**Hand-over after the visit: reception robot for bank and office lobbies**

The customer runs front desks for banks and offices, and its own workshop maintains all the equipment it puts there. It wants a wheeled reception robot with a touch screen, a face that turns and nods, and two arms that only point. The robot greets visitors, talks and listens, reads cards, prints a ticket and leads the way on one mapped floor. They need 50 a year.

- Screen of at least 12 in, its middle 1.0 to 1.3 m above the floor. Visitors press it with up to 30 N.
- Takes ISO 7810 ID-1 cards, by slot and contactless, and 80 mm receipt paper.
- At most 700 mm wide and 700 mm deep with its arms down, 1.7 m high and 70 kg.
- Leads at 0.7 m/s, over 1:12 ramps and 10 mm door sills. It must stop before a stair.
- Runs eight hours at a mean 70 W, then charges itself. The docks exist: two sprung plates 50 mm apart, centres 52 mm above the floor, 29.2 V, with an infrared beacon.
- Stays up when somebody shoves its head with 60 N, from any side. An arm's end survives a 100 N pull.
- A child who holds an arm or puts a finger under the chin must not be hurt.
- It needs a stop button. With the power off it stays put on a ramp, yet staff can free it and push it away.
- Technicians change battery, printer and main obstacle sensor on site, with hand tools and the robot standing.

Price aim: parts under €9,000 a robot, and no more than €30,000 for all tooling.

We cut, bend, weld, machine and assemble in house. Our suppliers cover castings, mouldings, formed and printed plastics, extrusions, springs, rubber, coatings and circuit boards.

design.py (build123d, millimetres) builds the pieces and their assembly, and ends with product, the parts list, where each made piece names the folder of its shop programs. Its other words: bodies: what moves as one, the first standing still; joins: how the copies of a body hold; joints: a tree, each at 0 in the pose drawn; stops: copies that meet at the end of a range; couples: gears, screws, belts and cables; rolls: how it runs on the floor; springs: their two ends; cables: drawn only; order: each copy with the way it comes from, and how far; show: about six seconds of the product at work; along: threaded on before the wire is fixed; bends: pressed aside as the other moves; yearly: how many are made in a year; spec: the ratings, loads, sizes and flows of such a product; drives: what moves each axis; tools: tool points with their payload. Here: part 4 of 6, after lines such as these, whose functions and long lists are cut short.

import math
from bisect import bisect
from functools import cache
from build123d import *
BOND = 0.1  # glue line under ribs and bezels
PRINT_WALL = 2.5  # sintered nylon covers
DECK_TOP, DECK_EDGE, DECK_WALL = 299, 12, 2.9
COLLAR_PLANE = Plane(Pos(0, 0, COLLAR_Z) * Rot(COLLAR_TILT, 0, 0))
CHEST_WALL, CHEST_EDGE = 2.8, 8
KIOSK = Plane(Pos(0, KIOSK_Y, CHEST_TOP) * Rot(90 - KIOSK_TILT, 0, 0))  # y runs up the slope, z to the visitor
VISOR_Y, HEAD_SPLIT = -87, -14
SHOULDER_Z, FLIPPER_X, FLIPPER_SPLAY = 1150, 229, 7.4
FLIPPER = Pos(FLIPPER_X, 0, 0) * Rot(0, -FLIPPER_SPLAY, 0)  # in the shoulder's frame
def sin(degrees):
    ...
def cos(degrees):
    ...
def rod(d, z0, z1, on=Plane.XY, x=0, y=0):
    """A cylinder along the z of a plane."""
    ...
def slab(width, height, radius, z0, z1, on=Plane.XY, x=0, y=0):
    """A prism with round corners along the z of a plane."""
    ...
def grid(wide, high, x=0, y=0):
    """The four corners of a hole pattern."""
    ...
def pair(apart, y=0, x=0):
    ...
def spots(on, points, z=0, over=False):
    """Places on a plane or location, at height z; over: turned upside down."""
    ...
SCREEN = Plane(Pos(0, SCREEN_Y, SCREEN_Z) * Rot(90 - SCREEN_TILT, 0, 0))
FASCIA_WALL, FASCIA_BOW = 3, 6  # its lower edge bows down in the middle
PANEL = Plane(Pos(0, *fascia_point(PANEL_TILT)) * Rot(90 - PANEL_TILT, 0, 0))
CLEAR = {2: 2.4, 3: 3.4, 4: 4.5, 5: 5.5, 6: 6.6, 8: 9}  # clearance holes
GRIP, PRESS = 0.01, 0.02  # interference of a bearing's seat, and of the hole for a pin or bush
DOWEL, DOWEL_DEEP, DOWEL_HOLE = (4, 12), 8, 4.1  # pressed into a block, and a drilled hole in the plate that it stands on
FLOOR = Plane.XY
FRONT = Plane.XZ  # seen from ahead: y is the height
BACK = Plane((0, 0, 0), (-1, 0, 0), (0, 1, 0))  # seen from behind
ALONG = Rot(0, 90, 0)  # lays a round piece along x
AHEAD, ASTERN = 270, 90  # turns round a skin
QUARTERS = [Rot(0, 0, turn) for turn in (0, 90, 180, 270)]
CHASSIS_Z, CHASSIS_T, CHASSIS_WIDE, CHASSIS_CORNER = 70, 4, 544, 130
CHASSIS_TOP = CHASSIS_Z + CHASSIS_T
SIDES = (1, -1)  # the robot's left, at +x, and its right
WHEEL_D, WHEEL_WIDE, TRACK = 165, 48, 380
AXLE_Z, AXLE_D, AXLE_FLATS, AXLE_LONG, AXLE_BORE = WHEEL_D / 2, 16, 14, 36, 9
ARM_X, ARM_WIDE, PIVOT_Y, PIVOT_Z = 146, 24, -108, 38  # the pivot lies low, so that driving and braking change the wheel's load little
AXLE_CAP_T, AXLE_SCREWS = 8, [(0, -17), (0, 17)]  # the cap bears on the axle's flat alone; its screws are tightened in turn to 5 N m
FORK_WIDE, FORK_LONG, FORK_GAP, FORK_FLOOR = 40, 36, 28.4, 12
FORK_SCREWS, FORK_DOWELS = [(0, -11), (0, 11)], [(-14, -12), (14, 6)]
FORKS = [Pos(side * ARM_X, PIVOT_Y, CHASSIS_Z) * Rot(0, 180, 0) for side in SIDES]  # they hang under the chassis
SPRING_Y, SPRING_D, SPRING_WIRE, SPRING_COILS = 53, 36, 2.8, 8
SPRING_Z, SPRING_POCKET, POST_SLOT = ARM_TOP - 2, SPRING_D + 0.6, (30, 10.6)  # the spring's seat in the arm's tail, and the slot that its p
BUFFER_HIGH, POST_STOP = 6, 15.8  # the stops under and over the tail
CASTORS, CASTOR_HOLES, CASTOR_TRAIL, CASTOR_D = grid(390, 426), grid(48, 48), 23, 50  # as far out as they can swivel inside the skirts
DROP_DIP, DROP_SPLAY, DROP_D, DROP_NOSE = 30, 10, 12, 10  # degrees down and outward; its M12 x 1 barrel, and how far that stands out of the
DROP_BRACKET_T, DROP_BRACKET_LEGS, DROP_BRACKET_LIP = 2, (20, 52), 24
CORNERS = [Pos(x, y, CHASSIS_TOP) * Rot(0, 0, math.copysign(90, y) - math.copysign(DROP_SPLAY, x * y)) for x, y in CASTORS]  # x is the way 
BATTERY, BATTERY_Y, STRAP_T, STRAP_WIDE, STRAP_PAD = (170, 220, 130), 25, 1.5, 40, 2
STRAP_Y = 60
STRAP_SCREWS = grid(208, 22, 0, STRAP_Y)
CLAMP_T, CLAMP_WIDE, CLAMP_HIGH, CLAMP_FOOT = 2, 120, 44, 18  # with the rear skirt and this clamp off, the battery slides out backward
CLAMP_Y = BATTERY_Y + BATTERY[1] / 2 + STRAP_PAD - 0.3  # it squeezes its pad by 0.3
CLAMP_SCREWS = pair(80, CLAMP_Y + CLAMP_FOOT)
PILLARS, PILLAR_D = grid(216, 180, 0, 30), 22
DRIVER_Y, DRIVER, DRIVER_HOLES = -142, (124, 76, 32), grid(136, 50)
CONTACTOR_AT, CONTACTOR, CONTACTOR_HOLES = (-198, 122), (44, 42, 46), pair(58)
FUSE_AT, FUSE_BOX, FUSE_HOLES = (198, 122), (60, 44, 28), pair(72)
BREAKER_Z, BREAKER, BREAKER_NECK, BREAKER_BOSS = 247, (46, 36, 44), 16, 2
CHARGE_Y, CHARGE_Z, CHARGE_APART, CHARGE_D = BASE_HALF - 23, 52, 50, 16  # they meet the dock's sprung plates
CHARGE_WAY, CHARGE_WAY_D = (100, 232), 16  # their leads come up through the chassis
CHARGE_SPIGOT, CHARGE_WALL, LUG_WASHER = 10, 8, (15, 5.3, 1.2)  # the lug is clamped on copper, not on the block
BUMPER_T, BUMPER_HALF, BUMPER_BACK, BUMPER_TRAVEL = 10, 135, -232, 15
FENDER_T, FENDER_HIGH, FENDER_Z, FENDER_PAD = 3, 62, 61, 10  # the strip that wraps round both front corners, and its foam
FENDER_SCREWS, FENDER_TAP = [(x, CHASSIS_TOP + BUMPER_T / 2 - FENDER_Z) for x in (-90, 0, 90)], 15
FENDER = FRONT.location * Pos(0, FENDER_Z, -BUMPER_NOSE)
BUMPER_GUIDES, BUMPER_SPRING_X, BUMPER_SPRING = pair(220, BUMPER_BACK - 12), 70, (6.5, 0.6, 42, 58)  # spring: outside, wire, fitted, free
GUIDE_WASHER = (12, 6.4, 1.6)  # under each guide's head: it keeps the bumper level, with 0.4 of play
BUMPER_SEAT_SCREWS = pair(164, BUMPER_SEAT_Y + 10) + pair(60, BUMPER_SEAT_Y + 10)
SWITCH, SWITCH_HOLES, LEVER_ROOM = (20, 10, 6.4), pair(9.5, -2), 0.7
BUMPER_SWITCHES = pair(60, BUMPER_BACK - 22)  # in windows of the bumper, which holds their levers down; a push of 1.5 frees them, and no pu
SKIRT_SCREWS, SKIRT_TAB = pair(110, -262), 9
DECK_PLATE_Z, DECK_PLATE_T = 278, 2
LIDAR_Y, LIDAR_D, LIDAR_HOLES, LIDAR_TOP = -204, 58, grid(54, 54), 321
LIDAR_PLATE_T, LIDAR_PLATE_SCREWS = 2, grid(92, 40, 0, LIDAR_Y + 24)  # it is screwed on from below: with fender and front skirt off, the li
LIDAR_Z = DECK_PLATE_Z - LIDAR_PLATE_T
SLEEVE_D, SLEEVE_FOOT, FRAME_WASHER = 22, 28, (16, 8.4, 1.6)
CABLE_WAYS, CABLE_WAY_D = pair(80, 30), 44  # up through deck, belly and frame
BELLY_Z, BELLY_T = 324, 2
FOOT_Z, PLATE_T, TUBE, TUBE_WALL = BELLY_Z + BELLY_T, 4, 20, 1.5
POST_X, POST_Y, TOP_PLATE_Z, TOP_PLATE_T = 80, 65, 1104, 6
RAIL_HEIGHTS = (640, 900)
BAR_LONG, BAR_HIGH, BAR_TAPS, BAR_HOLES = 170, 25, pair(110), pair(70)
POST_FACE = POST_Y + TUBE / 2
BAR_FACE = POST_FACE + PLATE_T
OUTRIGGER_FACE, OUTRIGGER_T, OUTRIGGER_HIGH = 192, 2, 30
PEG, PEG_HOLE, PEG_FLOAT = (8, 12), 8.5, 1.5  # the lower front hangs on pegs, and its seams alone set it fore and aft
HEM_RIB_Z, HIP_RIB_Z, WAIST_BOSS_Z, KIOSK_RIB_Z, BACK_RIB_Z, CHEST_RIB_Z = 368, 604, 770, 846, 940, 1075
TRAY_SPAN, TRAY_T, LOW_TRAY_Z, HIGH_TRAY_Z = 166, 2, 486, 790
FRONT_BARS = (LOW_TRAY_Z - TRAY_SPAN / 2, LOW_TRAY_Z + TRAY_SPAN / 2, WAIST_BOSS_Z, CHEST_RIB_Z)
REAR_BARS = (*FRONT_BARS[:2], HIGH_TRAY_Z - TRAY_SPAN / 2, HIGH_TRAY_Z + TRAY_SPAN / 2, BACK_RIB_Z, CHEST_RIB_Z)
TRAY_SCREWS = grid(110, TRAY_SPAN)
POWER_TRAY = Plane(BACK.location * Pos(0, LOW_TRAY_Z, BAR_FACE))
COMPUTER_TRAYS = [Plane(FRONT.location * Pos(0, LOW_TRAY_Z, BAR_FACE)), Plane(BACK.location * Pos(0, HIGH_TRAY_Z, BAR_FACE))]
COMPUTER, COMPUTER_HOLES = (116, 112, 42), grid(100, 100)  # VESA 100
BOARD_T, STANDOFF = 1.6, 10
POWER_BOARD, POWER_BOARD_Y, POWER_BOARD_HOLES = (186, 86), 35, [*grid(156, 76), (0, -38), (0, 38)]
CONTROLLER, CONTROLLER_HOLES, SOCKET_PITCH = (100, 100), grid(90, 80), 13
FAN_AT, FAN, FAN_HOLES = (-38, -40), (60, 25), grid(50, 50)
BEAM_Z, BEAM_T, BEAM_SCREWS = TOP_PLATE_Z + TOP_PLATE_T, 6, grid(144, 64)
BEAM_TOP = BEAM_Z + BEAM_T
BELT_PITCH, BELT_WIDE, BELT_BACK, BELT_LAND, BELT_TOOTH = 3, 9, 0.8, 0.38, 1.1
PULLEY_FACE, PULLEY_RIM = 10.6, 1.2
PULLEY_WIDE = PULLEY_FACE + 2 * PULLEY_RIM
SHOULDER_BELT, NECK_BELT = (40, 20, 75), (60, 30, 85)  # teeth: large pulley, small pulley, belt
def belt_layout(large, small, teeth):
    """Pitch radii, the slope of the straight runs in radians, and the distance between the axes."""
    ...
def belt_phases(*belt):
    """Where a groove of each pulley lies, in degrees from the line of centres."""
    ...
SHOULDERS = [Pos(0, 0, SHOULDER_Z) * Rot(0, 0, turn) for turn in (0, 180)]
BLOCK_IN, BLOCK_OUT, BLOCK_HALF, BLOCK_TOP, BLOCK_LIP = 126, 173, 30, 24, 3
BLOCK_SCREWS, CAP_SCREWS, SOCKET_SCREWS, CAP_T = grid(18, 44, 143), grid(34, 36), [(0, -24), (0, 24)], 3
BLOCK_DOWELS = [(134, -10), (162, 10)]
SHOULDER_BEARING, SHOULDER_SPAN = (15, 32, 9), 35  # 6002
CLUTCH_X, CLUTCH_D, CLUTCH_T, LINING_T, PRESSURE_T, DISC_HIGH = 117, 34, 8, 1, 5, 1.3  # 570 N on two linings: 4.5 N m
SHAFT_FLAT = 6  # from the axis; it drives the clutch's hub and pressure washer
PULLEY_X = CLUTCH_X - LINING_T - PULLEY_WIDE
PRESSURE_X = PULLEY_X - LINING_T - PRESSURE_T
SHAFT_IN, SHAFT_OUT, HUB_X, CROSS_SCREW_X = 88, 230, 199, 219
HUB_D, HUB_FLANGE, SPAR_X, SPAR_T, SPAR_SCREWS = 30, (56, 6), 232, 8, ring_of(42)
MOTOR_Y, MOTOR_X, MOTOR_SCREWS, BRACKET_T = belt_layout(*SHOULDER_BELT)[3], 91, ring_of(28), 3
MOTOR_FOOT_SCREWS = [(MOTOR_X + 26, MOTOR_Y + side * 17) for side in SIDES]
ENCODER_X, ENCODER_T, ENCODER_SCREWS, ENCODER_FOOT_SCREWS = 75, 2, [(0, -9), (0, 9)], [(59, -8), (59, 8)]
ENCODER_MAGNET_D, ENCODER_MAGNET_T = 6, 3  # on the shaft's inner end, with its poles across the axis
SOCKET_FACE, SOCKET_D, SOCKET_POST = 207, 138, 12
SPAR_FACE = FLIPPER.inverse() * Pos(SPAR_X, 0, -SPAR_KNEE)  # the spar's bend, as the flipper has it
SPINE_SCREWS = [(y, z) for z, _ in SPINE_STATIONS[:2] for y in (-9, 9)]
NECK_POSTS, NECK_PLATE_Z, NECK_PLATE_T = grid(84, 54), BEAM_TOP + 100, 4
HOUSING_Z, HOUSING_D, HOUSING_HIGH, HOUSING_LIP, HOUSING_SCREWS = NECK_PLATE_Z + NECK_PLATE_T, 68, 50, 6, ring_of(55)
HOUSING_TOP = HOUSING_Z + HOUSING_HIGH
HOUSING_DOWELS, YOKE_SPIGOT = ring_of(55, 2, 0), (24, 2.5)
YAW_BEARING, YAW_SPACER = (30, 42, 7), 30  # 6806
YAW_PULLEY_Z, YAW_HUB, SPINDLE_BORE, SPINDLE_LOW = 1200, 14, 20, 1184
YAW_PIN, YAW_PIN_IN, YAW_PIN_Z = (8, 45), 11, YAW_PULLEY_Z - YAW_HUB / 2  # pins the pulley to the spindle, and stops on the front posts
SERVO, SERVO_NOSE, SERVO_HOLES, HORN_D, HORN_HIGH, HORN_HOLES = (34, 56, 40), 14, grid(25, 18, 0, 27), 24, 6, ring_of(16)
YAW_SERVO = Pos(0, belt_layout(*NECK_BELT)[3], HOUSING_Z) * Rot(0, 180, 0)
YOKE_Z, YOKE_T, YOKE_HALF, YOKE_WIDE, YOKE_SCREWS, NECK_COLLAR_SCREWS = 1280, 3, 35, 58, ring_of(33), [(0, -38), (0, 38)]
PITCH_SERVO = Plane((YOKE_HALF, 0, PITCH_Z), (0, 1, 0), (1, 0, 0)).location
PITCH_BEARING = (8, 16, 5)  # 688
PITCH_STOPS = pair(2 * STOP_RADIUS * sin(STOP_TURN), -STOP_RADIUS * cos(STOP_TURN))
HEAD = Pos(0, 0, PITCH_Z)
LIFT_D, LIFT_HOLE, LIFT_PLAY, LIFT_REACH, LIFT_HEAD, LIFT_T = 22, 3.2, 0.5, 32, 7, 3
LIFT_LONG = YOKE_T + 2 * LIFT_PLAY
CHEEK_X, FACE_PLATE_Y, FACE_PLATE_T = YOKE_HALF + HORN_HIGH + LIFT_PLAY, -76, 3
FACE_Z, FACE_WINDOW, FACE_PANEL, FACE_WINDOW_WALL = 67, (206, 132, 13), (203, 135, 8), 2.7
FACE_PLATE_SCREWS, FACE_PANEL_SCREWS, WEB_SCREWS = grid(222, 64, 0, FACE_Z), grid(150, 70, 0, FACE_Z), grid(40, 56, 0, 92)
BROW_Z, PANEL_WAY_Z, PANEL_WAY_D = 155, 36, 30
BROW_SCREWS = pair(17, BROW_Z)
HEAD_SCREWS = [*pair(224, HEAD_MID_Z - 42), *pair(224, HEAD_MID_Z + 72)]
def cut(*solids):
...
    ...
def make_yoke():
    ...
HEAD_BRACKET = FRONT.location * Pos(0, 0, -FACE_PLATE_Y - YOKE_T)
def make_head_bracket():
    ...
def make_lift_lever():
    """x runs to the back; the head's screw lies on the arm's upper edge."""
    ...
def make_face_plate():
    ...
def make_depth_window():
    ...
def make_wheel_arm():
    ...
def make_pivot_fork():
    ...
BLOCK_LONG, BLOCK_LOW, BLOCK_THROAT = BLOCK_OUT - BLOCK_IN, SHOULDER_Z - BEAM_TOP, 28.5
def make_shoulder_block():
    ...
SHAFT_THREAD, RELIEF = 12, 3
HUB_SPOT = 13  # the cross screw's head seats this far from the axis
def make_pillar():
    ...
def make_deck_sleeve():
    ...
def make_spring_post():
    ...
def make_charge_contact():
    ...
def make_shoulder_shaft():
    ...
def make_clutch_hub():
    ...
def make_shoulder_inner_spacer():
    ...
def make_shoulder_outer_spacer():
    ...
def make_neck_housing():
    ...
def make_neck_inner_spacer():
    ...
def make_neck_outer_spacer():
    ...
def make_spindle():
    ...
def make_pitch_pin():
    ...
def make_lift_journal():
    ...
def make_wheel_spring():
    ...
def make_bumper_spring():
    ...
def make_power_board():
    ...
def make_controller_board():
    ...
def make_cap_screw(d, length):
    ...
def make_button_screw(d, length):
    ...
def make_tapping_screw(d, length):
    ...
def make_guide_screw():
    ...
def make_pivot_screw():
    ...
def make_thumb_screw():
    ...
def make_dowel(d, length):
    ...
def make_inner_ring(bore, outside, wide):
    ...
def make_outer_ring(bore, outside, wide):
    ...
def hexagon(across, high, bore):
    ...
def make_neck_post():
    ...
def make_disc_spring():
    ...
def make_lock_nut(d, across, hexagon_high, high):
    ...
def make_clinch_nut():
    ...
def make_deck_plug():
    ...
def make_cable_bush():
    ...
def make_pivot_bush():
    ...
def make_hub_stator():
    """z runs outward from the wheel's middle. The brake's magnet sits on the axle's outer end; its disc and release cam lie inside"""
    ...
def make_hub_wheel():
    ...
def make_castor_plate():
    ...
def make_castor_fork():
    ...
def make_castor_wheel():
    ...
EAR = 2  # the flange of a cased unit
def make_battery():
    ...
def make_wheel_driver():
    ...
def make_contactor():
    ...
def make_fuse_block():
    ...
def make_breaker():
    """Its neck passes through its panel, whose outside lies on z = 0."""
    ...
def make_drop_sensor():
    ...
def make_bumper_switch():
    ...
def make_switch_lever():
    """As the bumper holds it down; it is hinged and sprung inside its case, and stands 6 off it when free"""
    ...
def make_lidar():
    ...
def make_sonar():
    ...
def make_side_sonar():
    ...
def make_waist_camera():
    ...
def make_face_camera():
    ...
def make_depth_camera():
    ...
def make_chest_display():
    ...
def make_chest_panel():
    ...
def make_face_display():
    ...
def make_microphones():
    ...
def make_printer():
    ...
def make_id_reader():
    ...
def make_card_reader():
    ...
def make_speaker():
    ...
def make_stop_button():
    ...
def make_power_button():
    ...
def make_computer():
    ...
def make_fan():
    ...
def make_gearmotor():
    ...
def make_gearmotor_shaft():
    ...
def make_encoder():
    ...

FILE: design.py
def make_servo():
    wide, long, high = SERVO
    with BuildPart() as servo:
        add(slab(wide, long, 4, -high, 0, FLOOR, 0, long / 2 - SERVO_NOSE))
        cut(rod(10.05, -6, 0), [rod(3, -6, 0, FLOOR, *point) for point in SERVO_HOLES], [slab(10, 4, 0.5, -high, -high + 6, FLOOR, x, 26) for x in (-7, 7)])
    return servo.part


def make_servo_horn():
    with BuildPart() as horn:
        add([rod(HORN_D, 0.3, HORN_HIGH), rod(10, -6, 0.3)])
        cut([rod(3, 0, HORN_HIGH, FLOOR, *point) for point in HORN_HOLES])
    return horn.part


def pulley(teeth, bore, phase=0):
    """Flanged, on z = 0, with a groove at that angle; the grooves' round is left out."""
    tips = teeth * BELT_PITCH / math.tau - BELT_LAND
    groove = [(-1.05, tips), (-0.65, tips - 1.28), (0.65, tips - 1.28), (1.05, tips)]
    with BuildPart(mode=Mode.PRIVATE) as wheel:
        with BuildSketch():
            Polygon(*[(r * cos(a), r * sin(a)) for k in range(teeth) for u, r in groove for a in [phase + 360 * k / teeth + math.degrees(u / tips)]], align=None)
        extrude(amount=PULLEY_WIDE)
        add([rod(2 * tips + 4.6, z, z + PULLEY_RIM) for z in (0, PULLEY_WIDE - PULLEY_RIM)])
        cut(rod(bore, 0, PULLEY_WIDE))
    return wheel.part


def make_shoulder_pulley():
    return pulley(SHOULDER_BELT[0], SHOULDER_BEARING[0])


MOTOR_PULLEY_HUB = 7


def make_motor_pulley():
    with BuildPart() as wheel:
        add([pulley(SHOULDER_BELT[1], 8.02), washer(16, 8.02, MOTOR_PULLEY_HUB).moved(Pos(0, 0, -MOTOR_PULLEY_HUB))])
        cut(rod(3, 0, 9, Plane.YZ, 0, -MOTOR_PULLEY_HUB / 2))
    return wheel.part


def make_yaw_pulley():
    bore = YAW_BEARING[0]
    with BuildPart() as wheel:
        add([pulley(NECK_BELT[0], bore, 90 + belt_phases(*NECK_BELT)[0]), washer(44, bore, YAW_HUB).moved(Pos(0, 0, -YAW_HUB)), washer(34, bore, HOUSING_Z - YAW_PULLEY_Z - 1).moved(Pos(0, 0, 1))])
        cut(rod(YAW_PIN[0] - PRESS, 0, 23, FRONT, 0, -YAW_HUB / 2))  # reamed to match the spindle
    return wheel.part


def make_servo_pulley():
    high = HOUSING_Z - HORN_HIGH - YAW_PULLEY_Z
    with BuildPart() as wheel:
        add([pulley(NECK_BELT[1], 6), washer(HORN_D, 6, high)])
        cut([rod(CLEAR[3], 0, high, FLOOR, *point) for point in HORN_HOLES])
    return wheel.part

def make_belt(large, small, teeth):
    """Round the large pulley at the origin and the small one along x."""
    r1, r2, slope, apart = belt_layout(large, small, teeth)
    run, wrap = apart * math.cos(slope), r2 * (math.pi - 2 * slope)

    def point(s, out):
        """s along the pitch line, clockwise from the top of the large pulley."""
        if s < run:
            return (r1 + out) * math.sin(slope) + s * math.cos(slope), (r1 + out) * math.cos(slope) - s * math.sin(slope)
        if s < run + wrap:
            turn = math.pi / 2 - slope - (s - run) / r2
            return apart + (r2 + out) * math.cos(turn), (r2 + out) * math.sin(turn)
        if s < 2 * run + wrap:
            x, y = point(min(2 * run + wrap - s, run - 1e-9), out)
            return x, -y
        turn = slope - math.pi / 2 - (s - 2 * run - wrap) / r1
        return (r1 + out) * math.cos(turn), (r1 + out) * math.sin(turn)

    tooth = [(-0.85, 0), (-0.5, BELT_TOOTH), (0.5, BELT_TOOTH), (0.85, 0)]
    a, b, c, d = (point(s, BELT_BACK) for s in (0, run, run + wrap, 2 * run + wrap))
    with BuildPart() as belt:
        with BuildSketch():
            with BuildLine():
                Line(a, b)
                ThreePointArc(b, (apart + r2 + BELT_BACK, 0), c)
                Line(c, d)
                ThreePointArc(d, (-r1 - BELT_BACK, 0), a)
            make_face()
            Polygon(*[point((k + 0.5) * BELT_PITCH + u, -BELT_LAND - deep) for k in range(teeth) for u, deep in tooth][::-1], align=None, mode=Mode.SUBTRACT)
        extrude(amount=BELT_WIDE / 2, both=True)
    return belt.part


# ---------------------------------------------------------------- where each copy stands
def within(places, points, z=0, over=False):
    """A pattern at each of several places."""
    return [spot for place in places for spot in spots(place, points, z, over)]


def on_shoulders(x, y=0):
    """Left, then right: z points outward."""
    return [shoulder * Pos(x, y, 0) * ALONG for shoulder in SHOULDERS]


CASTOR_PLACES = [Pos(x, y, CHASSIS_Z) * Rot(0, 0, -90) for x, y in CASTORS]
ARMS = [Pos(side * ARM_X, 0, 0) for side in SIDES]
WHEELS = [Pos(side * TRACK / 2, 0, AXLE_Z) * Rot(0, 90 * side, 0) for side in SIDES]
OUTRIGGERS = [(FRONT, HEM_RIB_Z, PEG_FLOAT), (FRONT, HIP_RIB_Z, PEG_FLOAT), (FRONT, KIOSK_RIB_Z, 0), (BACK, HEM_RIB_Z, 0), (BACK, HIP_RIB_Z, 0)]  # the last three have clinch nuts
TIES = [(BACK, BACK_RIB_Z, BAR_FACE), (BACK, CHEST_RIB_Z, BAR_FACE), (BACK, HEM_RIB_Z, OUTRIGGER_FACE), (BACK, HIP_RIB_Z, OUTRIGGER_FACE), (FRONT, KIOSK_RIB_Z, OUTRIGGER_FACE), (FRONT, CHEST_RIB_Z, BAR_FACE)]
BOARD_POSTS = within(COMPUTER_TRAYS, CONTROLLER_HOLES) + spots(POWER_TRAY, shifted(POWER_BOARD_HOLES, [(0, POWER_BOARD_Y)]))
SHOULDER_BEARINGS = [block_seat * Pos(0, 0, z) for block_seat in on_shoulders(BLOCK_IN + BLOCK_LIP) for z in (0, SHOULDER_SPAN)]
MOTORS = on_shoulders(MOTOR_X, MOTOR_Y)
MOTOR_SHAFTS = [motor * Rot(0, 0, 90 + belt_phases(*SHOULDER_BELT)[1] % (360 / SHOULDER_BELT[1]) + 90) for motor in MOTORS]
YAW_BEARINGS = [Pos(0, 0, HOUSING_Z + z) for z in (0, YAW_BEARING[2] + YAW_SPACER)]
SERVO_PULLEY = Pos(0, YAW_SERVO.position.Y, YAW_PULLEY_Z) * Rot(0, 0, 90 + belt_phases(*NECK_BELT)[1])
PITCH_PIN_PLACE = HEAD * Pos(-CHEEK_X - YOKE_T - 3, 0, 0) * ALONG
FACE = HEAD * FRONT.offset(-FACE_PLATE_Y).location
FLIPPERS = [shoulder * FLIPPER for shoulder in SHOULDERS]
FLIPPER_HUBS = [place * Rot(0, 0, turn) for place, turn in zip(on_shoulders(HUB_X), (0, 180))]

PLACES = {
    # base
    "Chassis plate": [Pos(0, 0, CHASSIS_Z)],
    "Castor plate": CASTOR_PLATES,
    "Castor fork": CASTOR_PLACES,
    "Castor wheel": CASTOR_PLACES,
    "Castor screw": within(CASTOR_PLATES, CASTOR_HOLES, -2, over=True),
    "Castor nut": [corner * Pos(x, y, DROP_BRACKET_T * (abs(x) < 1)) for corner in CORNERS for x, y in CORNER_SCREWS],
    "Pivot fork": FORKS,
    "Fork screw": within(FORKS, FORK_SCREWS, -CHASSIS_T, over=True),
    "Locating dowel": [place * Pos(0, 0, DOWEL_DEEP - DOWEL[1]) for place in (*within(FORKS, FORK_DOWELS), *within(SHOULDERS, BLOCK_DOWELS, -BLOCK_LOW), *spots(FLOOR, HOUSING_DOWELS, HOUSING_Z))],
    "Wheel arm": ARMS,
    "Pivot bush": [arm * Pos(side * ARM_WIDE / 2, PIVOT_Y, PIVOT_Z) * Rot(0, 90 * side, 0) for arm in ARMS for side in SIDES],
    "Pivot pin": [arm * Pos(-side * FORK_WIDE / 2, PIVOT_Y, PIVOT_Z) * Rot(0, 90 * side, 0) for arm, side in zip(ARMS, SIDES)],
    "Pivot nut": [arm * Pos(-side * FORK_WIDE / 2, PIVOT_Y, PIVOT_Z) * Rot(0, -90 * side, 0) for arm, side in zip(ARMS, SIDES)],
    "Hub stator": WHEELS,
    "Hub wheel": WHEELS,
    "Axle cap": [arm * Pos(0, 0, AXLE_Z - AXLE_FLATS / 2 - AXLE_CAP_T) for arm in ARMS],
    "Axle screw": within(ARMS, AXLE_SCREWS, AXLE_Z - AXLE_FLATS / 2 - AXLE_CAP_T, over=True),
    "Arm buffer": within(ARMS, [(0, SPRING_Y)], CHASSIS_TOP),
    "Wheel spring": within(ARMS, [(0, SPRING_Y)], SPRING_Z),
    "Spring post": within(ARMS, [(0, SPRING_Y)], CHASSIS_TOP),
    "Post screw": within(ARMS, [(0, SPRING_Y)], CHASSIS_Z, over=True),
    "Bumper": [Pos(0, 0, CHASSIS_TOP)],
    "Fender": [FENDER],
    "Fender pad": [FENDER * Pos(0, 0, FENDER_T)],
    "Fender screw": spots(FENDER, FENDER_SCREWS, FENDER_T),
    "Bumper guide": spots(FLOOR, BUMPER_GUIDES, CHASSIS_TOP),
    "Guide washer": spots(FLOOR, BUMPER_GUIDES, CHASSIS_TOP + BUMPER_T),
    "Guide nut": spots(FLOOR, BUMPER_GUIDES, CHASSIS_Z, over=True),
    "Bumper spring": [place.location for place in BUMPER_SPRINGS],
    "Bumper seat": [Location()],
    "Seat screw": spots(FLOOR, BUMPER_SEAT_SCREWS, CHASSIS_TOP + BUMPER_T),
    "Bumper switch": spots(FLOOR, BUMPER_SWITCHES, CHASSIS_TOP),
    "Switch lever": spots(FLOOR, BUMPER_SWITCHES, CHASSIS_TOP),
    "Switch screw": spots(FLOOR, shifted(SWITCH_HOLES, BUMPER_SWITCHES), CHASSIS_TOP + SWITCH[2]),
    "Sensor bracket": CORNERS,
    "Drop sensor": [place.location for place in DROP_SENSORS],
    "Sensor nut": [nut for place in DROP_SENSORS for nut in (place.location, *spots(place, [(0, 0)], -DROP_BRACKET_T, over=True))],
    "Battery tray": [Pos(0, BATTERY_Y, CHASSIS_TOP) * Rot(0, 0, 90)],
    "Battery": [Pos(0, BATTERY_Y, CHASSIS_TOP + STRAP_T)],
    "Strap pad": spots(FRONT, [(0, CHASSIS_TOP + CLAMP_HIGH - 10)], -CLAMP_Y),
    "Battery clamp": [Pos(0, CLAMP_Y + CLAMP_FOOT, CHASSIS_TOP) * Rot(0, 0, -90)],
    "Clamp screw": spots(FLOOR, CLAMP_SCREWS, CHASSIS_TOP + CLAMP_T),
    "Battery strap": [Pos(0, STRAP_Y, CHASSIS_TOP + STRAP_T + STRAP_LEGS[1])],
    "Strap screw": spots(FLOOR, STRAP_SCREWS, CHASSIS_TOP + 2 * STRAP_T),
    "Wheel driver": [Pos(0, DRIVER_Y, CHASSIS_TOP)],
    "Contactor": [Pos(*CONTACTOR_AT, CHASSIS_TOP)],
    "Fuse block": [Pos(*FUSE_AT, CHASSIS_TOP)],
    "Unit screw": spots(FLOOR, shifted(DRIVER_HOLES, [(0, DRIVER_Y)]) + shifted(CONTACTOR_HOLES, [CONTACTOR_AT]) + shifted(FUSE_HOLES, [FUSE_AT]), CHASSIS_TOP + EAR),
    "Contact block": [Location()],
    "Charge contact": spots(BACK, pair(CHARGE_APART, CHARGE_Z), CHARGE_Y - CHARGE_WALL),
    "Lug washer": spots(BACK, pair(CHARGE_APART, CHARGE_Z), CHARGE_Y - CHARGE_WALL, over=True),
    "Contact screw": spots(BACK, pair(CHARGE_APART, CHARGE_Z), CHARGE_Y - CHARGE_WALL - LUG_WASHER[2], over=True),
    "Cable bush": spots(FLOOR, [CHARGE_WAY], CHASSIS_TOP),
    "Pillar": spots(FLOOR, PILLARS, CHASSIS_TOP),
    "Pillar screw": spots(FLOOR, PILLARS, CHASSIS_Z, over=True),
    "Deck plate": [Pos(0, 0, DECK_PLATE_Z)],
    "Lidar": [Pos(0, LIDAR_Y, LIDAR_Z)],
    "Lidar screw": spots(FLOOR, shifted(LIDAR_HOLES, [(0, LIDAR_Y)]), DECK_PLATE_Z),
    "Lidar plate": [Pos(0, 0, LIDAR_Z)],
    "Lidar plate nut": spots(FLOOR, LIDAR_PLATE_SCREWS, DECK_PLATE_Z + DECK_PLATE_T),
    "Lidar plate screw": spots(FLOOR, LIDAR_PLATE_SCREWS, LIDAR_Z, over=True),
    "Front skirt": [Location()],
    "Rear skirt": [Location()],
    "Breaker panel": [Location()],
    "Breaker": [BREAKER_SEAT.location],
    "Breaker nut": [BREAKER_SEAT.location],
    "Side skirt": QUARTERS[::2],
    "Release plug": [quarter * RELEASE_SEAT.location for quarter in QUARTERS[::2]],
    "Left skirt lap": QUARTERS[::2],
    "Right skirt lap": QUARTERS[::2],
    "Skirt foot": [QUARTERS[k] for k in (0, 1, 3)],
    "Skirt head": [QUARTERS[k] for k in (0, 1, 3)],
    "Skirt seam screw": [place.location for place in SKIRT_SEAM_SEATS[AHEAD] + SKIRT_SEAM_SEATS[ASTERN] + REAR_SKIRT_SEATS + FRONT_SKIRT_SEATS],
    "Skirt screw": within(QUARTERS, SKIRT_SCREWS, CHASSIS_Z - SKIRT_TAB, over=True),
    "Deck screw": spots(FLOOR, DECK_SCREWS, DECK_PLATE_Z + DECK_PLATE_T),
    "Sonar": [place.location for place in CORNER_SONARS + BELLY_SONARS + REAR_SONARS],
    "Dock receiver": [place.location for place in DOCK_RECEIVERS],
    "Deck sleeve": spots(FLOOR, PILLARS, DECK_PLATE_Z + DECK_PLATE_T),
    "Deck liner": spots(FLOOR, CABLE_WAYS, DECK_PLATE_Z - 1),
    "Deck": [Location()],
    "Deck plug": spots(FLOOR, DECK_PLUGS, DECK_TOP),
    "Pedestal": [Pos(0, 0, DECK_TOP)],
    "Belly plate": [Pos(0, 0, BELLY_Z)],
    # skeleton and electronics
    "Foot plate": [Pos(0, 0, FOOT_Z)],
    "Post": spots(FLOOR, grid(2 * POST_X, 2 * POST_Y), FOOT_Z + PLATE_T),
    "Side rail": [Pos(side * POST_X, RAIL_LONG / 2, z) * Rot(90, 0, 0) * Rot(0, 0, 180) for z in RAIL_HEIGHTS for side in SIDES],
    "Top plate": [Pos(0, 0, TOP_PLATE_Z)],
    "Cross bar": spots(FRONT, [(0, z) for z in FRONT_BARS], POST_FACE) + spots(BACK, [(0, z) for z in REAR_BARS], POST_FACE),
    "Outrigger": [view.location * Pos(0, z, OUTRIGGER_FACE - OUTRIGGER_T - short) for view, z, short in OUTRIGGERS],
    "Clinch nut": [*[nut for view, z, _ in OUTRIGGERS[2:] for nut in spots(view, shifted(BAR_TAPS, [(0, z)]), OUTRIGGER_FACE - OUTRIGGER_T, over=True)],
                   *spots(POWER_TRAY, shifted(FAN_HOLES, [FAN_AT]), over=True)],
    "Frame washer": spots(FLOOR, PILLARS, FOOT_Z + PLATE_T),
    "Frame screw": spots(FLOOR, PILLARS, FOOT_Z + PLATE_T + FRAME_WASHER[2]),
    "Power tray": [POWER_TRAY.location],
    "Computer tray": [tray.location for tray in COMPUTER_TRAYS],
    "Tray screw": within([*COMPUTER_TRAYS, POWER_TRAY], TRAY_SCREWS, TRAY_T),
    "Standoff": BOARD_POSTS,
    "Power board": spots(POWER_TRAY, [(0, POWER_BOARD_Y)], STANDOFF),
    "Controller board": within(COMPUTER_TRAYS, [(0, 0)], STANDOFF),
    "Board screw": [place * Pos(0, 0, STANDOFF + BOARD_T) for place in BOARD_POSTS],
    "Computer": [tray.location for tray in COMPUTER_TRAYS],
    "Computer screw": within(COMPUTER_TRAYS, COMPUTER_HOLES, TRAY_T),
    "Fan": spots(POWER_TRAY, [FAN_AT], TRAY_T),
    "Fan screw": spots(POWER_TRAY, shifted(FAN_HOLES, [FAN_AT]), TRAY_T + FAN[1]),
    # shoulders
    "Shoulder beam": [Pos(0, 0, BEAM_Z)],
    "Beam screw": spots(FLOOR, BEAM_SCREWS, BEAM_TOP),
    "Beam liner": [Pos(0, 0, TOP_PLATE_Z - 1)],
    "Shoulder block": on_shoulders(BLOCK_IN),
    "Shoulder block screw": within(SHOULDERS, BLOCK_SCREWS, BEAM_Z - SHOULDER_Z, over=True),
    "Shoulder outer ring": SHOULDER_BEARINGS,
    "Shoulder inner ring": SHOULDER_BEARINGS,
    "Shoulder outer spacer": on_shoulders(BLOCK_IN + BLOCK_LIP + SHOULDER_BEARING[2]),
    "Shoulder inner spacer": on_shoulders(BLOCK_IN + BLOCK_LIP + SHOULDER_BEARING[2]),
    "Bearing cap": on_shoulders(BLOCK_OUT),
    "Cap screw": within(on_shoulders(BLOCK_OUT), CAP_SCREWS, CAP_T),
    "Shoulder shaft": on_shoulders(SHAFT_IN),
    "Clutch hub": on_shoulders(CLUTCH_X),
    "Clutch set screw": [hub * Pos(-10 - SHAFT_FLAT, 0, CLUTCH_T / 2) * Rot(0, -90, 0) for hub in on_shoulders(CLUTCH_X)],
    "Friction lining": on_shoulders(CLUTCH_X - LINING_T) + on_shoulders(PULLEY_X - LINING_T),
    "Shoulder pulley": [place * Rot(0, 0, 90 + belt_phases(*SHOULDER_BELT)[0]) for place in on_shoulders(PULLEY_X)],
    "Pressure washer": on_shoulders(PRESSURE_X),
    "Disc spring": on_shoulders(PRESSURE_X - DISC_HIGH),
    "Clutch nut": on_shoulders(PRESSURE_X - DISC_HIGH - 6),
    "Encoder magnet": on_shoulders(SHAFT_IN - ENCODER_MAGNET_T),
    "Encoder bracket": [place * Rot(180, 0, 0) for place in on_shoulders(ENCODER_X)],
    "Encoder": on_shoulders(ENCODER_X),
    "Encoder screw": within(on_shoulders(ENCODER_X), ENCODER_SCREWS, -ENCODER_T, over=True),
    "Encoder foot screw": within(SHOULDERS, ENCODER_FOOT_SCREWS, BEAM_TOP + ENCODER_T - SHOULDER_Z),
    "Motor bracket": MOTORS,
    "Gearmotor": MOTORS,
    "Gearmotor shaft": MOTOR_SHAFTS,
    "Motor screw": within(MOTORS, MOTOR_SCREWS, BRACKET_T),
    "Motor foot screw": within(SHOULDERS, MOTOR_FOOT_SCREWS, BEAM_TOP + BRACKET_T - SHOULDER_Z),
    "Motor pulley": [shaft * Pos(0, 0, PULLEY_X - MOTOR_X) for shaft in MOTOR_SHAFTS],
    "Pulley set screw": [shaft * Pos(8, 0, PULLEY_X - MOTOR_X - MOTOR_PULLEY_HUB / 2) * ALONG for shaft in MOTOR_SHAFTS],
    "Shoulder belt": [place * Rot(0, 0, 90) for place in on_shoulders(PULLEY_X + PULLEY_WIDE / 2)],
    # neck
    "Neck post": spots(FLOOR, NECK_POSTS, BEAM_TOP),
    "Neck post screw": spots(FLOOR, NECK_POSTS, BEAM_Z, over=True),
    "Neck plate": [Pos(0, 0, NECK_PLATE_Z)],
    "Neck plate screw": spots(FLOOR, NECK_POSTS, HOUSING_Z),
    "Neck housing": [Pos(0, 0, HOUSING_Z)],
    "Housing screw": spots(FLOOR, HOUSING_SCREWS, NECK_PLATE_Z, over=True),
    "Yaw outer ring": YAW_BEARINGS,
    "Yaw inner ring": YAW_BEARINGS,
    "Neck outer spacer": [Pos(0, 0, HOUSING_Z + YAW_BEARING[2])],
    "Neck inner spacer": [Pos(0, 0, HOUSING_Z + YAW_BEARING[2])],
    "Spindle": [Pos(0, 0, SPINDLE_LOW)],
    "Yaw pulley": [Pos(0, 0, YAW_PULLEY_Z)],
    "Yaw pin": spots(FRONT, [(0, YAW_PIN_Z)], YAW_PIN_IN),
    "Yaw servo": [YAW_SERVO],
    "Yaw servo horn": [Pos(0, 0, HOUSING_Z - YAW_PULLEY_Z) * SERVO_PULLEY * Rot(0, 180, 0)],
    "Servo": [PITCH_SERVO],
    "Servo horn": [PITCH_SERVO],
    "Servo screw": spots(YAW_SERVO, SERVO_HOLES, NECK_PLATE_T) + spots(PITCH_SERVO, SERVO_HOLES, YOKE_T),
    "Servo pulley": [SERVO_PULLEY],
    "Servo pulley screw": spots(SERVO_PULLEY, HORN_HOLES, over=True),
    "Neck belt": [Pos(0, 0, YAW_PULLEY_Z + PULLEY_WIDE / 2) * Rot(0, 0, 90)],
    "Yoke": [Pos(0, 0, YOKE_Z)],
    "Yoke screw": spots(FLOOR, YOKE_SCREWS, YOKE_Z + YOKE_T),
    "Neck collar": [Location()],
    "Neck collar screw": spots(FLOOR, NECK_COLLAR_SCREWS, YOKE_Z - PRINT_WALL, over=True),
    "Pitch outer ring": [HEAD * Pos(-YOKE_HALF - YOKE_T, 0, 0) * ALONG],
    "Pitch inner ring": [HEAD * Pos(-YOKE_HALF - YOKE_T, 0, 0) * ALONG],
    "Pitch stop washer": spots(HEAD * Plane.YZ.location, PITCH_STOPS, -YOKE_HALF - YOKE_T, over=True),
    "Pitch stop screw": spots(HEAD * Plane.YZ.location, PITCH_STOPS, -YOKE_HALF - YOKE_T - 1, over=True),
    "Pitch stop nut": spots(HEAD * Plane.YZ.location, PITCH_STOPS, -YOKE_HALF),
    "Pitch pin": [PITCH_PIN_PLACE],
    "Pitch pin screw": spots(PITCH_PIN_PLACE, HORN_HOLES, over=True),
    "Lift journal": spots(PITCH_SERVO, [(0, 0)], HORN_HIGH),
    "Lift lever": spots(PITCH_SERVO, [(0, 0)], HORN_HIGH + LIFT_LONG),
    "Horn screw": spots(PITCH_SERVO, HORN_HOLES, HORN_HIGH + LIFT_LONG + LIFT_T),
    "Lift screw": spots(PITCH_SERVO, [(-LIFT_REACH, 0)], CHEEK_X + YOKE_T - YOKE_HALF),
    # head
    "Head bracket": [HEAD * HEAD_BRACKET],
    "Face plate": [FACE],
    "Web screw": spots(FACE, WEB_SCREWS, -YOKE_T, over=True),
    "Face display": spots(FACE, [(0, FACE_Z)], FACE_PLATE_T),
    "Face display screw": spots(FACE, FACE_PANEL_SCREWS, over=True),
    "Face camera": spots(FACE, [(0, BROW_Z)], FACE_PLATE_T),
    "Face camera screw": spots(FACE, BROW_SCREWS, over=True),
    "Head front": [HEAD],
    "Face plate screw": spots(FACE, FACE_PLATE_SCREWS, over=True),
    "Visor": [HEAD],
    "Face window": [HEAD],
    "Head rear": [HEAD],
    "Head screw": spots(HEAD * BACK.location, HEAD_SCREWS, HEAD_SPLIT + 4),
    # chest
    "Waist": [Location()],
    "Waist window": [Location()],
    "Waist camera": [WAIST_CAMERA],
    "Waist camera screw": spots(WAIST_CAMERA, CAMERA_SCREWS, over=True),
    "Side sonar": [place.location for place in POD_SEATS],
    "Chest front": [Location()],
    "Lower kiosk rib": [Location()],
    "Upper kiosk rib": [Location()],
    "Rib screw": spots(FRONT, shifted(BAR_HOLES, [(0, WAIST_BOSS_Z)]), POST_FACE, over=True),
    "Left chest lap": [Location()],
    "Right chest lap": [Location()],
    "Chest seam screw": [place.location for place in CHEST_SEAM_SEATS],
    "Upper fascia": [KIOSK.location],
    "Lower fascia": [KIOSK.location],
    "Fascia pad": spots(KIOSK, FASCIA_PADS, PAD_SEAT, over=True),
    "Fascia lug": [KIOSK.location],
    "Fascia screw": [FASCIA_LOCK.location],
    "Chest display": [SCREEN.location],
    "Chest panel": [SCREEN.location],
    "Display screw": spots(SCREEN, VESA, -GLASS_T - SCREEN_BODY[2] - 4, over=True),
    "Microphones": spots(SCREEN, [(0, MIC_Y)], -FASCIA_WALL - BOND),
    "Printer": spots(PANEL, [(PRINTER_X, 0)], -UNIT_SET),
    "ID reader": spots(PANEL, [(READER_X, ID_READER_SCREWS[0][1])], -UNIT_SET),
    "Card reader": spots(PANEL, [(READER_X, CARD_Y)], -UNIT_SET),
    "Kiosk screw": spots(PANEL, PRINTER_SCREWS + ID_READER_SCREWS + CARD_READER_SCREWS, -UNIT_SET - EAR, over=True),
    "Printer door": [PANEL.location],
    "Door magnet": spots(PANEL, DOOR_MAGNETS, -FASCIA_WALL - 2) + spots(PANEL, DOOR_MAGNETS, -FASCIA_WALL),
    "Chest rear": [Location()],
    "Lower back rib": [Location()],
    "Upper back rib": [Location()],
    "Shell screw": [place for view, z, face in TIES for place in spots(view, shifted(BAR_TAPS, [(0, z)]), face + 4)],
    "Stop button": [STOP_SEAT.location],
    "Stop button nut": [STOP_SEAT.location * Pos(0, 0, -CHEST_WALL - 0.15) * Rot(180, 0, 0)],
    "Power button": [BUTTON_SEAT.location],
    "Power button nut": [BUTTON_SEAT.location * Pos(0, 0, -CHEST_WALL - 0.05) * Rot(180, 0, 0)],
    "Shoulder cover": [Location()],
    "Cover screw": spots(FLOOR, HOUSING_SCREWS, HOUSING_TOP + PRINT_WALL),
    "Depth window": [FRONT.offset(HOOD_Y - 2).location],
    "Depth camera": spots(FRONT, [(0, COVER_LOW + HOOD_HIGH / 2)], HOOD_Y - 2 - BOND),
    # lower body
    "Lower front": [Location()],
    "Lower rear": [Location()],
    "Hem rib": QUARTERS[::2],
    "Hip rib": QUARTERS[::2],
    "Left body lap": [Location()],
    "Right body lap": [Location()],
    "Body seam screw": [place.location for place in LOWER_SEAM_SEATS],
    "Front collar": [COLLAR_PLANE.location],
    "Rear collar": [COLLAR_PLANE.location],
    "Left speaker duct": [Location()],
    "Right speaker duct": [Location()],
    "Speaker": [place.location for place in SPEAKER_SEATS],
    "Speaker screw": within(SPEAKER_SEATS, SPEAKER_HOLES, -1.5, over=True),
    "Door frame": [Location()],
    "Service door": [Location()],
    "Door screw": [place.location for place in DOOR_SEATS],
    # flippers
    "Shoulder socket": on_shoulders(0),
    "Socket screw": within(on_shoulders(BLOCK_OUT), SOCKET_SCREWS, CAP_T + 4),
    "Felt ring": on_shoulders(SOCKET_FACE),
    "Flipper hub": FLIPPER_HUBS,
    "Cross screw": [hub * Pos(0, HUB_SPOT, CROSS_SCREW_X - HUB_X) * Rot(-90, 0, 0) for hub in FLIPPER_HUBS],
    "Spar": on_shoulders(SPAR_X),
    "Spar screw": within(on_shoulders(SPAR_X), SPAR_SCREWS, SPAR_T),
    "Flipper spine": FLIPPERS,
    "Spine screw": within([flipper * Plane.YZ.location for flipper in FLIPPERS], SPINE_SCREWS, SPAR_FACE.position.X, over=True),
    "Flipper outer": FLIPPERS,
    "Left flipper inner": FLIPPERS[:1],
    "Right flipper inner": FLIPPERS[1:],
    "Flipper screw": [flipper * place.location for flipper in FLIPPERS for place in FLIPPER_SEATS],
}


def placed(name, piece):
    return [place * piece for place in PLACES[name]]


if __name__ == "__main__":
    assembly = Compound(children=[
        *placed("Chassis plate", make_chassis_plate()),  # Chassis plate
        *placed("Castor plate", make_castor_plate()),  # Castor plate
        *placed("Castor fork", make_castor_fork()),  # Castor fork
        *placed("Castor wheel", make_castor_wheel()),  # Castor wheel
        *placed("Castor screw", make_button_screw(6, 16)),  # Castor screw
        *placed("Castor nut", make_lock_nut(6, 10, 5.2, 7)),  # Castor nut
        *placed("Pivot fork", make_pivot_fork()),  # Pivot fork
        *placed("Fork screw", make_cap_screw(6, 16)),  # Fork screw
        *placed("Locating dowel", make_dowel(*DOWEL)),  # Locating dowel
        *placed("Wheel arm", make_wheel_arm()),  # Wheel arm
        *placed("Pivot bush", make_pivot_bush()),  # Pivot bush
        *placed("Pivot pin", make_pivot_screw()),  # Pivot pin
        *placed("Pivot nut", make_lock_nut(6, 10, 5.2, 7)),  # Pivot nut
        *placed("Hub stator", make_hub_stator()),  # Hub stator
        *placed("Hub wheel", make_hub_wheel()),  # Hub wheel
        *placed("Axle cap", make_axle_cap()),  # Axle cap

        *placed("Axle screw", make_cap_screw(6, 20)),  # Axle screw
        *placed("Arm buffer", washer(22, 10.2, BUFFER_HIGH)),  # Arm buffer
        *placed("Wheel spring", make_wheel_spring()),  # Wheel spring
        *placed("Spring post", make_spring_post()),  # Spring post
        *placed("Post screw", make_cap_screw(6, 16)),  # Post screw
        *placed("Bumper", make_bumper()),  # Bumper
        *placed("Fender", make_fender()),  # Fender
        *placed("Fender pad", make_fender_pad()),  # Fender pad
        *placed("Fender screw", make_button_screw(4, 16)),  # Fender screw
        *placed("Bumper guide", make_guide_screw()),  # Bumper guide
        *placed("Guide washer", washer(*GUIDE_WASHER)),  # Guide washer
        *placed("Guide nut", hexagon(8, 4.7, 5)),  # Guide nut
        *placed("Bumper spring", make_bumper_spring()),  # Bumper spring
        *placed("Bumper seat", make_bumper_seat()),  # Bumper seat
        *placed("Seat screw", make_button_screw(4, 14)),  # Seat screw
        *placed("Bumper switch", make_bumper_switch()),  # Bumper switch
        *placed("Switch lever", make_switch_lever()),  # Switch lever
        *placed("Switch screw", make_cap_screw(2, 10)),  # Switch screw
        *placed("Sensor bracket", make_sensor_bracket()),  # Sensor bracket
        *placed("Drop sensor", make_drop_sensor()),  # Drop sensor
        *placed("Sensor nut", hexagon(17, 4, DROP_D)),  # Sensor nut
        *placed("Battery tray", make_battery_tray()),  # Battery tray
        *placed("Battery", make_battery()),  # Battery
        *placed("Strap pad", make_strap_pad()),  # Strap pad
        *placed("Battery clamp", make_battery_clamp()),  # Battery clamp
        *placed("Clamp screw", make_thumb_screw()),  # Clamp screw
        *placed("Battery strap", make_battery_strap()),  # Battery strap
        *placed("Strap screw", make_button_screw(4, 8)),  # Strap screw
        *placed("Wheel driver", make_wheel_driver()),  # Wheel driver
        *placed("Contactor", make_contactor()),  # Contactor
        *placed("Fuse block", make_fuse_block()),  # Fuse block
        *placed("Unit screw", make_button_screw(4, 6)),  # Unit screw
        *placed("Contact block", make_contact_block()),  # Contact block
        *placed("Charge contact", make_charge_contact()),  # Charge contact
        *placed("Lug washer", washer(*LUG_WASHER)),  # Lug washer
        *placed("Contact screw", make_cap_screw(5, 10)),  # Contact screw
        *placed("Cable bush", make_cable_bush()),  # Cable bush
        *placed("Pillar", make_pillar()),  # Pillar
        *placed("Pillar screw", make_cap_screw(8, 20)),  # Pillar screw
        *placed("Deck plate", make_deck_plate()),  # Deck plate
        *placed("Lidar", make_lidar()),  # Lidar
        *placed("Lidar screw", make_button_screw(3, 8)),  # Lidar screw
        *placed("Lidar plate", make_lidar_plate()),  # Lidar plate
        *placed("Lidar plate nut", make_clinch_nut()),  # Lidar plate nut
        *placed("Lidar plate screw", make_button_screw(4, 8)),  # Lidar plate screw
        *placed("Front skirt", make_front_skirt()),  # Front skirt
        *placed("Rear skirt", make_rear_skirt()),  # Rear skirt
        *placed("Breaker panel", make_breaker_panel()),  # Breaker panel
        *placed("Breaker", make_breaker()),  # Breaker
        *placed("Breaker nut", hexagon(19, 3, BREAKER_NECK)),  # Breaker nut
        *placed("Side skirt", make_side_skirt()),  # Side skirt
        *placed("Release plug", make_deck_plug()),  # Release plug
        *placed("Left skirt lap", make_left_skirt_lap()),  # Left skirt lap
        *placed("Right skirt lap", make_right_skirt_lap()),  # Right skirt lap
        *placed("Skirt foot", make_skirt_foot()),  # Skirt foot
        *placed("Skirt head", make_skirt_head()),  # Skirt head
        *placed("Skirt seam screw", make_tapping_screw(2.9, 13)),  # Skirt seam screw
        *placed("Skirt screw", make_button_screw(4, 14)),  # Skirt screw
        *placed("Deck screw", make_tapping_screw(3.5, 9.5)),  # Deck screw
        *placed("Sonar", make_sonar()),  # Sonar
        *placed("Dock receiver", make_sonar()),  # Dock receiver
        *placed("Deck sleeve", make_deck_sleeve()),  # Deck sleeve
        *placed("Deck liner", make_deck_liner()),  # Deck liner
        *placed("Deck", make_deck()),  # Deck
        *placed("Deck plug", make_deck_plug()),  # Deck plug
        *placed("Pedestal", make_pedestal()),  # Pedestal
        *placed("Belly plate", make_belly_plate()),  # Belly plate
        *placed("Foot plate", make_foot_plate()),  # Foot plate
        *placed("Post", make_post()),  # Post
        *placed("Side rail", make_side_rail()),  # Side rail
        *placed("Top plate", make_top_plate()),  # Top plate
        *placed("Cross bar", make_cross_bar()),  # Cross bar
        *placed("Outrigger", make_outrigger()),  # Outrigger
        *placed("Clinch nut", make_clinch_nut()),  # Clinch nut
        *placed("Frame washer", washer(*FRAME_WASHER)),  # Frame washer
        *placed("Frame screw", make_cap_screw(8, 70)),  # Frame screw
        *placed("Power tray", make_power_tray()),  # Power tray
        *placed("Computer tray", make_computer_tray()),  # Computer tray
        *placed("Tray screw", make_button_screw(4, 6)),  # Tray screw
        *placed("Standoff", washer(STANDOFF_HOLE, 3, STANDOFF)),  # Standoff
        *placed("Power board", make_power_board()),  # Power board
        *placed("Controller board", make_controller_board()),  # Controller board
        *placed("Board screw", make_button_screw(3, 6)),  # Board screw
        *placed("Computer", make_computer()),  # Computer
        *placed("Computer screw", make_button_screw(4, 6)),  # Computer screw
        *placed("Fan", make_fan()),  # Fan
        *placed("Fan screw", make_cap_screw(4, 30)),  # Fan screw
        *placed("Shoulder beam", make_shoulder_beam()),  # Shoulder beam
        *placed("Beam screw", make_cap_screw(6, 12)),  # Beam screw
        *placed("Beam liner", make_beam_liner()),  # Beam liner
        *placed("Shoulder block", make_shoulder_block()),  # Shoulder block
        *placed("Shoulder block screw", make_cap_screw(5, 16)),  # Shoulder block screw
        *placed("Shoulder outer ring", make_outer_ring(*SHOULDER_BEARING)),  # Shoulder outer ring
        *placed("Shoulder inner ring", make_inner_ring(*SHOULDER_BEARING)),  # Shoulder inner ring
        *placed("Shoulder outer spacer", make_shoulder_outer_spacer()),  # Shoulder outer spacer
        *placed("Shoulder inner spacer", make_shoulder_inner_spacer()),  # Shoulder inner spacer
        *placed("Bearing cap", make_bearing_cap()),  # Bearing cap
        *placed("Cap screw", make_button_screw(4, 12)),  # Cap screw
        *placed("Shoulder shaft", make_shoulder_shaft()),  # Shoulder shaft
        *placed("Clutch hub", make_clutch_hub()),  # Clutch hub
        *placed("Clutch set screw", rod(4, -10, 0)),  # Clutch set screw
        *placed("Friction lining", washer(CLUTCH_D, SHOULDER_BEARING[0] + 0.1, LINING_T)),  # Friction lining
        *placed("Shoulder pulley", make_shoulder_pulley()),  # Shoulder pulley
        *placed("Pressure washer", make_pressure_washer()),  # Pressure washer
        *placed("Disc spring", make_disc_spring()),  # Disc spring
        *placed("Clutch nut", hexagon(18, 6, SHAFT_THREAD)),  # Clutch nut
        *placed("Encoder magnet", rod(ENCODER_MAGNET_D, 0, ENCODER_MAGNET_T)),  # Encoder magnet
        *placed("Encoder bracket", make_encoder_bracket()),  # Encoder bracket
        *placed("Encoder", make_encoder()),  # Encoder
        *placed("Encoder screw", make_button_screw(3, 6)),  # Encoder screw
        *placed("Encoder foot screw", make_button_screw(4, 8)),  # Encoder foot screw
        *placed("Motor bracket", make_motor_bracket()),  # Motor bracket
        *placed("Gearmotor", make_gearmotor()),  # Gearmotor
        *placed("Gearmotor shaft", make_gearmotor_shaft()),  # Gearmotor shaft
        *placed("Motor screw", make_button_screw(3, 8)),  # Motor screw
        *placed("Motor foot screw", make_button_screw(4, 8)),  # Motor foot screw
        *placed("Motor pulley", make_motor_pulley()),  # Motor pulley
        *placed("Pulley set screw", rod(3, -5, 0)),  # Pulley set screw
        *placed("Shoulder belt", make_belt(*SHOULDER_BELT)),  # Shoulder belt
        *placed("Neck post", make_neck_post()),  # Neck post
        *placed("Neck post screw", make_cap_screw(5, 16)),  # Neck post screw
        *placed("Neck plate", make_neck_plate()),  # Neck plate
        *placed("Neck plate screw", make_cap_screw(5, 12)),  # Neck plate screw
        *placed("Neck housing", make_neck_housing()),  # Neck housing
        *placed("Housing screw", make_button_screw(4, 12)),  # Housing screw
        *placed("Yaw outer ring", make_outer_ring(*YAW_BEARING)),  # Yaw outer ring
        *placed("Yaw inner ring", make_inner_ring(*YAW_BEARING)),  # Yaw inner ring
        *placed("Neck outer spacer", make_neck_outer_spacer()),  # Neck outer spacer
        *placed("Neck inner spacer", make_neck_inner_spacer()),  # Neck inner spacer
        *placed("Spindle", make_spindle()),  # Spindle
        *placed("Yaw pulley", make_yaw_pulley()),  # Yaw pulley
        *placed("Yaw pin", make_dowel(*YAW_PIN)),  # Yaw pin
        *placed("Yaw servo", make_servo()),  # Yaw servo
        *placed("Yaw servo horn", make_servo_horn()),  # Yaw servo horn
        *placed("Servo", make_servo()),  # Servo
        *placed("Servo horn", make_servo_horn()),  # Servo horn
        *placed("Servo screw", make_button_screw(3, 8)),  # Servo screw
        *placed("Servo pulley", make_servo_pulley()),  # Servo pulley
        *placed("Servo pulley screw", make_cap_screw(3, 18)),  # Servo pulley screw
        *placed("Neck belt", make_belt(*NECK_BELT)),  # Neck belt
        *placed("Yoke", make_yoke()),  # Yoke
        *placed("Yoke screw", make_cap_screw(3, 8)),  # Yoke screw
        *placed("Neck collar", make_neck_collar()),  # Neck collar
        *placed("Neck collar screw", make_button_screw(3, 6)),  # Neck collar screw
        *placed("Pitch outer ring", make_outer_ring(*PITCH_BEARING)),  # Pitch outer ring
        *placed("Pitch inner ring", make_inner_ring(*PITCH_BEARING)),  # Pitch inner ring
        *placed("Pitch stop washer", washer(10, 5.3, 1)),  # Pitch stop washer
        *placed("Pitch stop screw", make_cap_screw(5, 12)),  # Pitch stop screw
        *placed("Pitch stop nut", make_lock_nut(5, 8, 4.7, 6.2)),  # Pitch stop nut
        *placed("Pitch pin", make_pitch_pin()),  # Pitch pin
        *placed("Pitch pin screw", make_button_screw(3, 6)),  # Pitch pin screw
        *placed("Lift journal", make_lift_journal()),  # Lift journal
        *placed("Lift lever", make_lift_lever()),  # Lift lever
        *placed("Horn screw", make_button_screw(3, 12)),  # Horn screw
        *placed("Lift screw", make_cap_screw(4, 5)),  # Lift screw
        *placed("Head bracket", make_head_bracket()),  # Head bracket
        *placed("Face plate", make_face_plate()),  # Face plate
        *placed("Web screw", make_button_screw(3, 6)),  # Web screw
        *placed("Face display", make_face_display()),  # Face display
        *placed("Face display screw", make_button_screw(3, 6)),  # Face display screw
        *placed("Face camera", make_face_camera()),  # Face camera
        *placed("Face camera screw", make_cap_screw(2, 8)),  # Face camera screw
        *placed("Head front", make_head_front()),  # Head front
        *placed("Face plate screw", make_tapping_screw(2.9, 9.5)),  # Face plate screw
        *placed("Visor", make_visor()),  # Visor
        *placed("Face window", make_face_window()),  # Face window
        *placed("Head rear", make_head_rear()),  # Head rear
        *placed("Head screw", make_tapping_screw(3.5, 16)),  # Head screw
        *placed("Waist", make_waist()),  # Waist
        *placed("Waist window", make_waist_window()),  # Waist window
        *placed("Waist camera", make_waist_camera()),  # Waist camera
        *placed("Waist camera screw", make_tapping_screw(2.2, 9.5)),  # Waist camera screw
        *placed("Side sonar", make_side_sonar()),  # Side sonar
        *placed("Chest front", make_chest_front()),  # Chest front
        *placed("Lower kiosk rib", make_lower_kiosk_rib()),  # Lower kiosk rib
        *placed("Upper kiosk rib", make_upper_kiosk_rib()),  # Upper kiosk rib
        *placed("Rib screw", make_tapping_screw(3.5, 16)),  # Rib screw
        *placed("Left chest lap", make_left_chest_lap()),  # Left chest lap
        *placed("Right chest lap", make_right_chest_lap()),  # Right chest lap
        *placed("Chest seam screw", make_tapping_screw(2.9, 13)),  # Chest seam screw
        *placed("Upper fascia", make_upper_fascia()),  # Upper fascia
        *placed("Lower fascia", make_lower_fascia()),  # Lower fascia
        *placed("Fascia pad", make_fascia_pad()),  # Fascia pad
        *placed("Fascia lug", make_fascia_lug()),  # Fascia lug
        *placed("Fascia screw", make_tapping_screw(3.5, 16)),  # Fascia screw
        *placed("Chest display", make_chest_display()),  # Chest display
        *placed("Chest panel", make_chest_panel()),  # Chest panel
        *placed("Display screw", make_button_screw(4, 8)),  # Display screw
        *placed("Microphones", make_microphones()),  # Microphones
        *placed("Printer", make_printer()),  # Printer
        *placed("ID reader", make_id_reader()),  # ID reader
        *placed("Card reader", make_card_reader()),  # Card reader
        *placed("Kiosk screw", make_tapping_screw(2.9, 9.5)),  # Kiosk screw
        *placed("Printer door", make_printer_door()),  # Printer door
        *placed("Door magnet", rod(6, 0, 2)),  # Door magnet
        *placed("Chest rear", make_chest_rear()),  # Chest rear
        *placed("Lower back rib", make_lower_back_rib()),  # Lower back rib
        *placed("Upper back rib", make_upper_back_rib()),  # Upper back rib
        *placed("Shell screw", make_button_screw(4, 10)),  # Shell screw
        *placed("Stop button", make_stop_button()),  # Stop button
        *placed("Stop button nut", hexagon(27, 6, 22)),  # Stop button nut
        *placed("Power button", make_power_button()),  # Power button
        *placed("Power button nut", hexagon(22, 3, 19)),  # Power button nut
        *placed("Shoulder cover", make_shoulder_cover()),  # Shoulder cover
        *placed("Cover screw", make_button_screw(4, 10)),  # Cover screw
        *placed("Depth window", make_depth_window()),  # Depth window
        *placed("Depth camera", make_depth_camera()),  # Depth camera
        *placed("Lower front", make_lower_front()),  # Lower front
        *placed("Lower rear", make_lower_rear()),  # Lower rear
        *placed("Hem rib", make_hem_rib()),  # Hem rib
        *placed("Hip rib", make_hip_rib()),  # Hip rib
        *placed("Left body lap", make_left_body_lap()),  # Left body lap
        *placed("Right body lap", make_right_body_lap()),  # Right body lap
        *placed("Body seam screw", make_tapping_screw(2.9, 13)),  # Body seam screw
        *placed("Front collar", make_front_collar()),  # Front collar
        *placed("Rear collar", make_rear_collar()),  # Rear collar
        *placed("Left speaker duct", make_left_speaker_duct()),  # Left speaker duct
        *placed("Right speaker duct", make_right_speaker_duct()),  # Right speaker duct
        *placed("Speaker", make_speaker()),  # Speaker
        *placed("Speaker screw", make_tapping_screw(2.9, 9.5)),  # Speaker screw
        *placed("Door frame", make_door_frame()),  # Door frame
        *placed("Service door", make_service_door()),  # Service door
        *placed("Door screw", make_tapping_screw(2.9, 13)),  # Door screw
        *placed("Shoulder socket", make_shoulder_socket()),  # Shoulder socket
        *placed("Socket screw", make_cap_screw(4, 16)),  # Socket screw
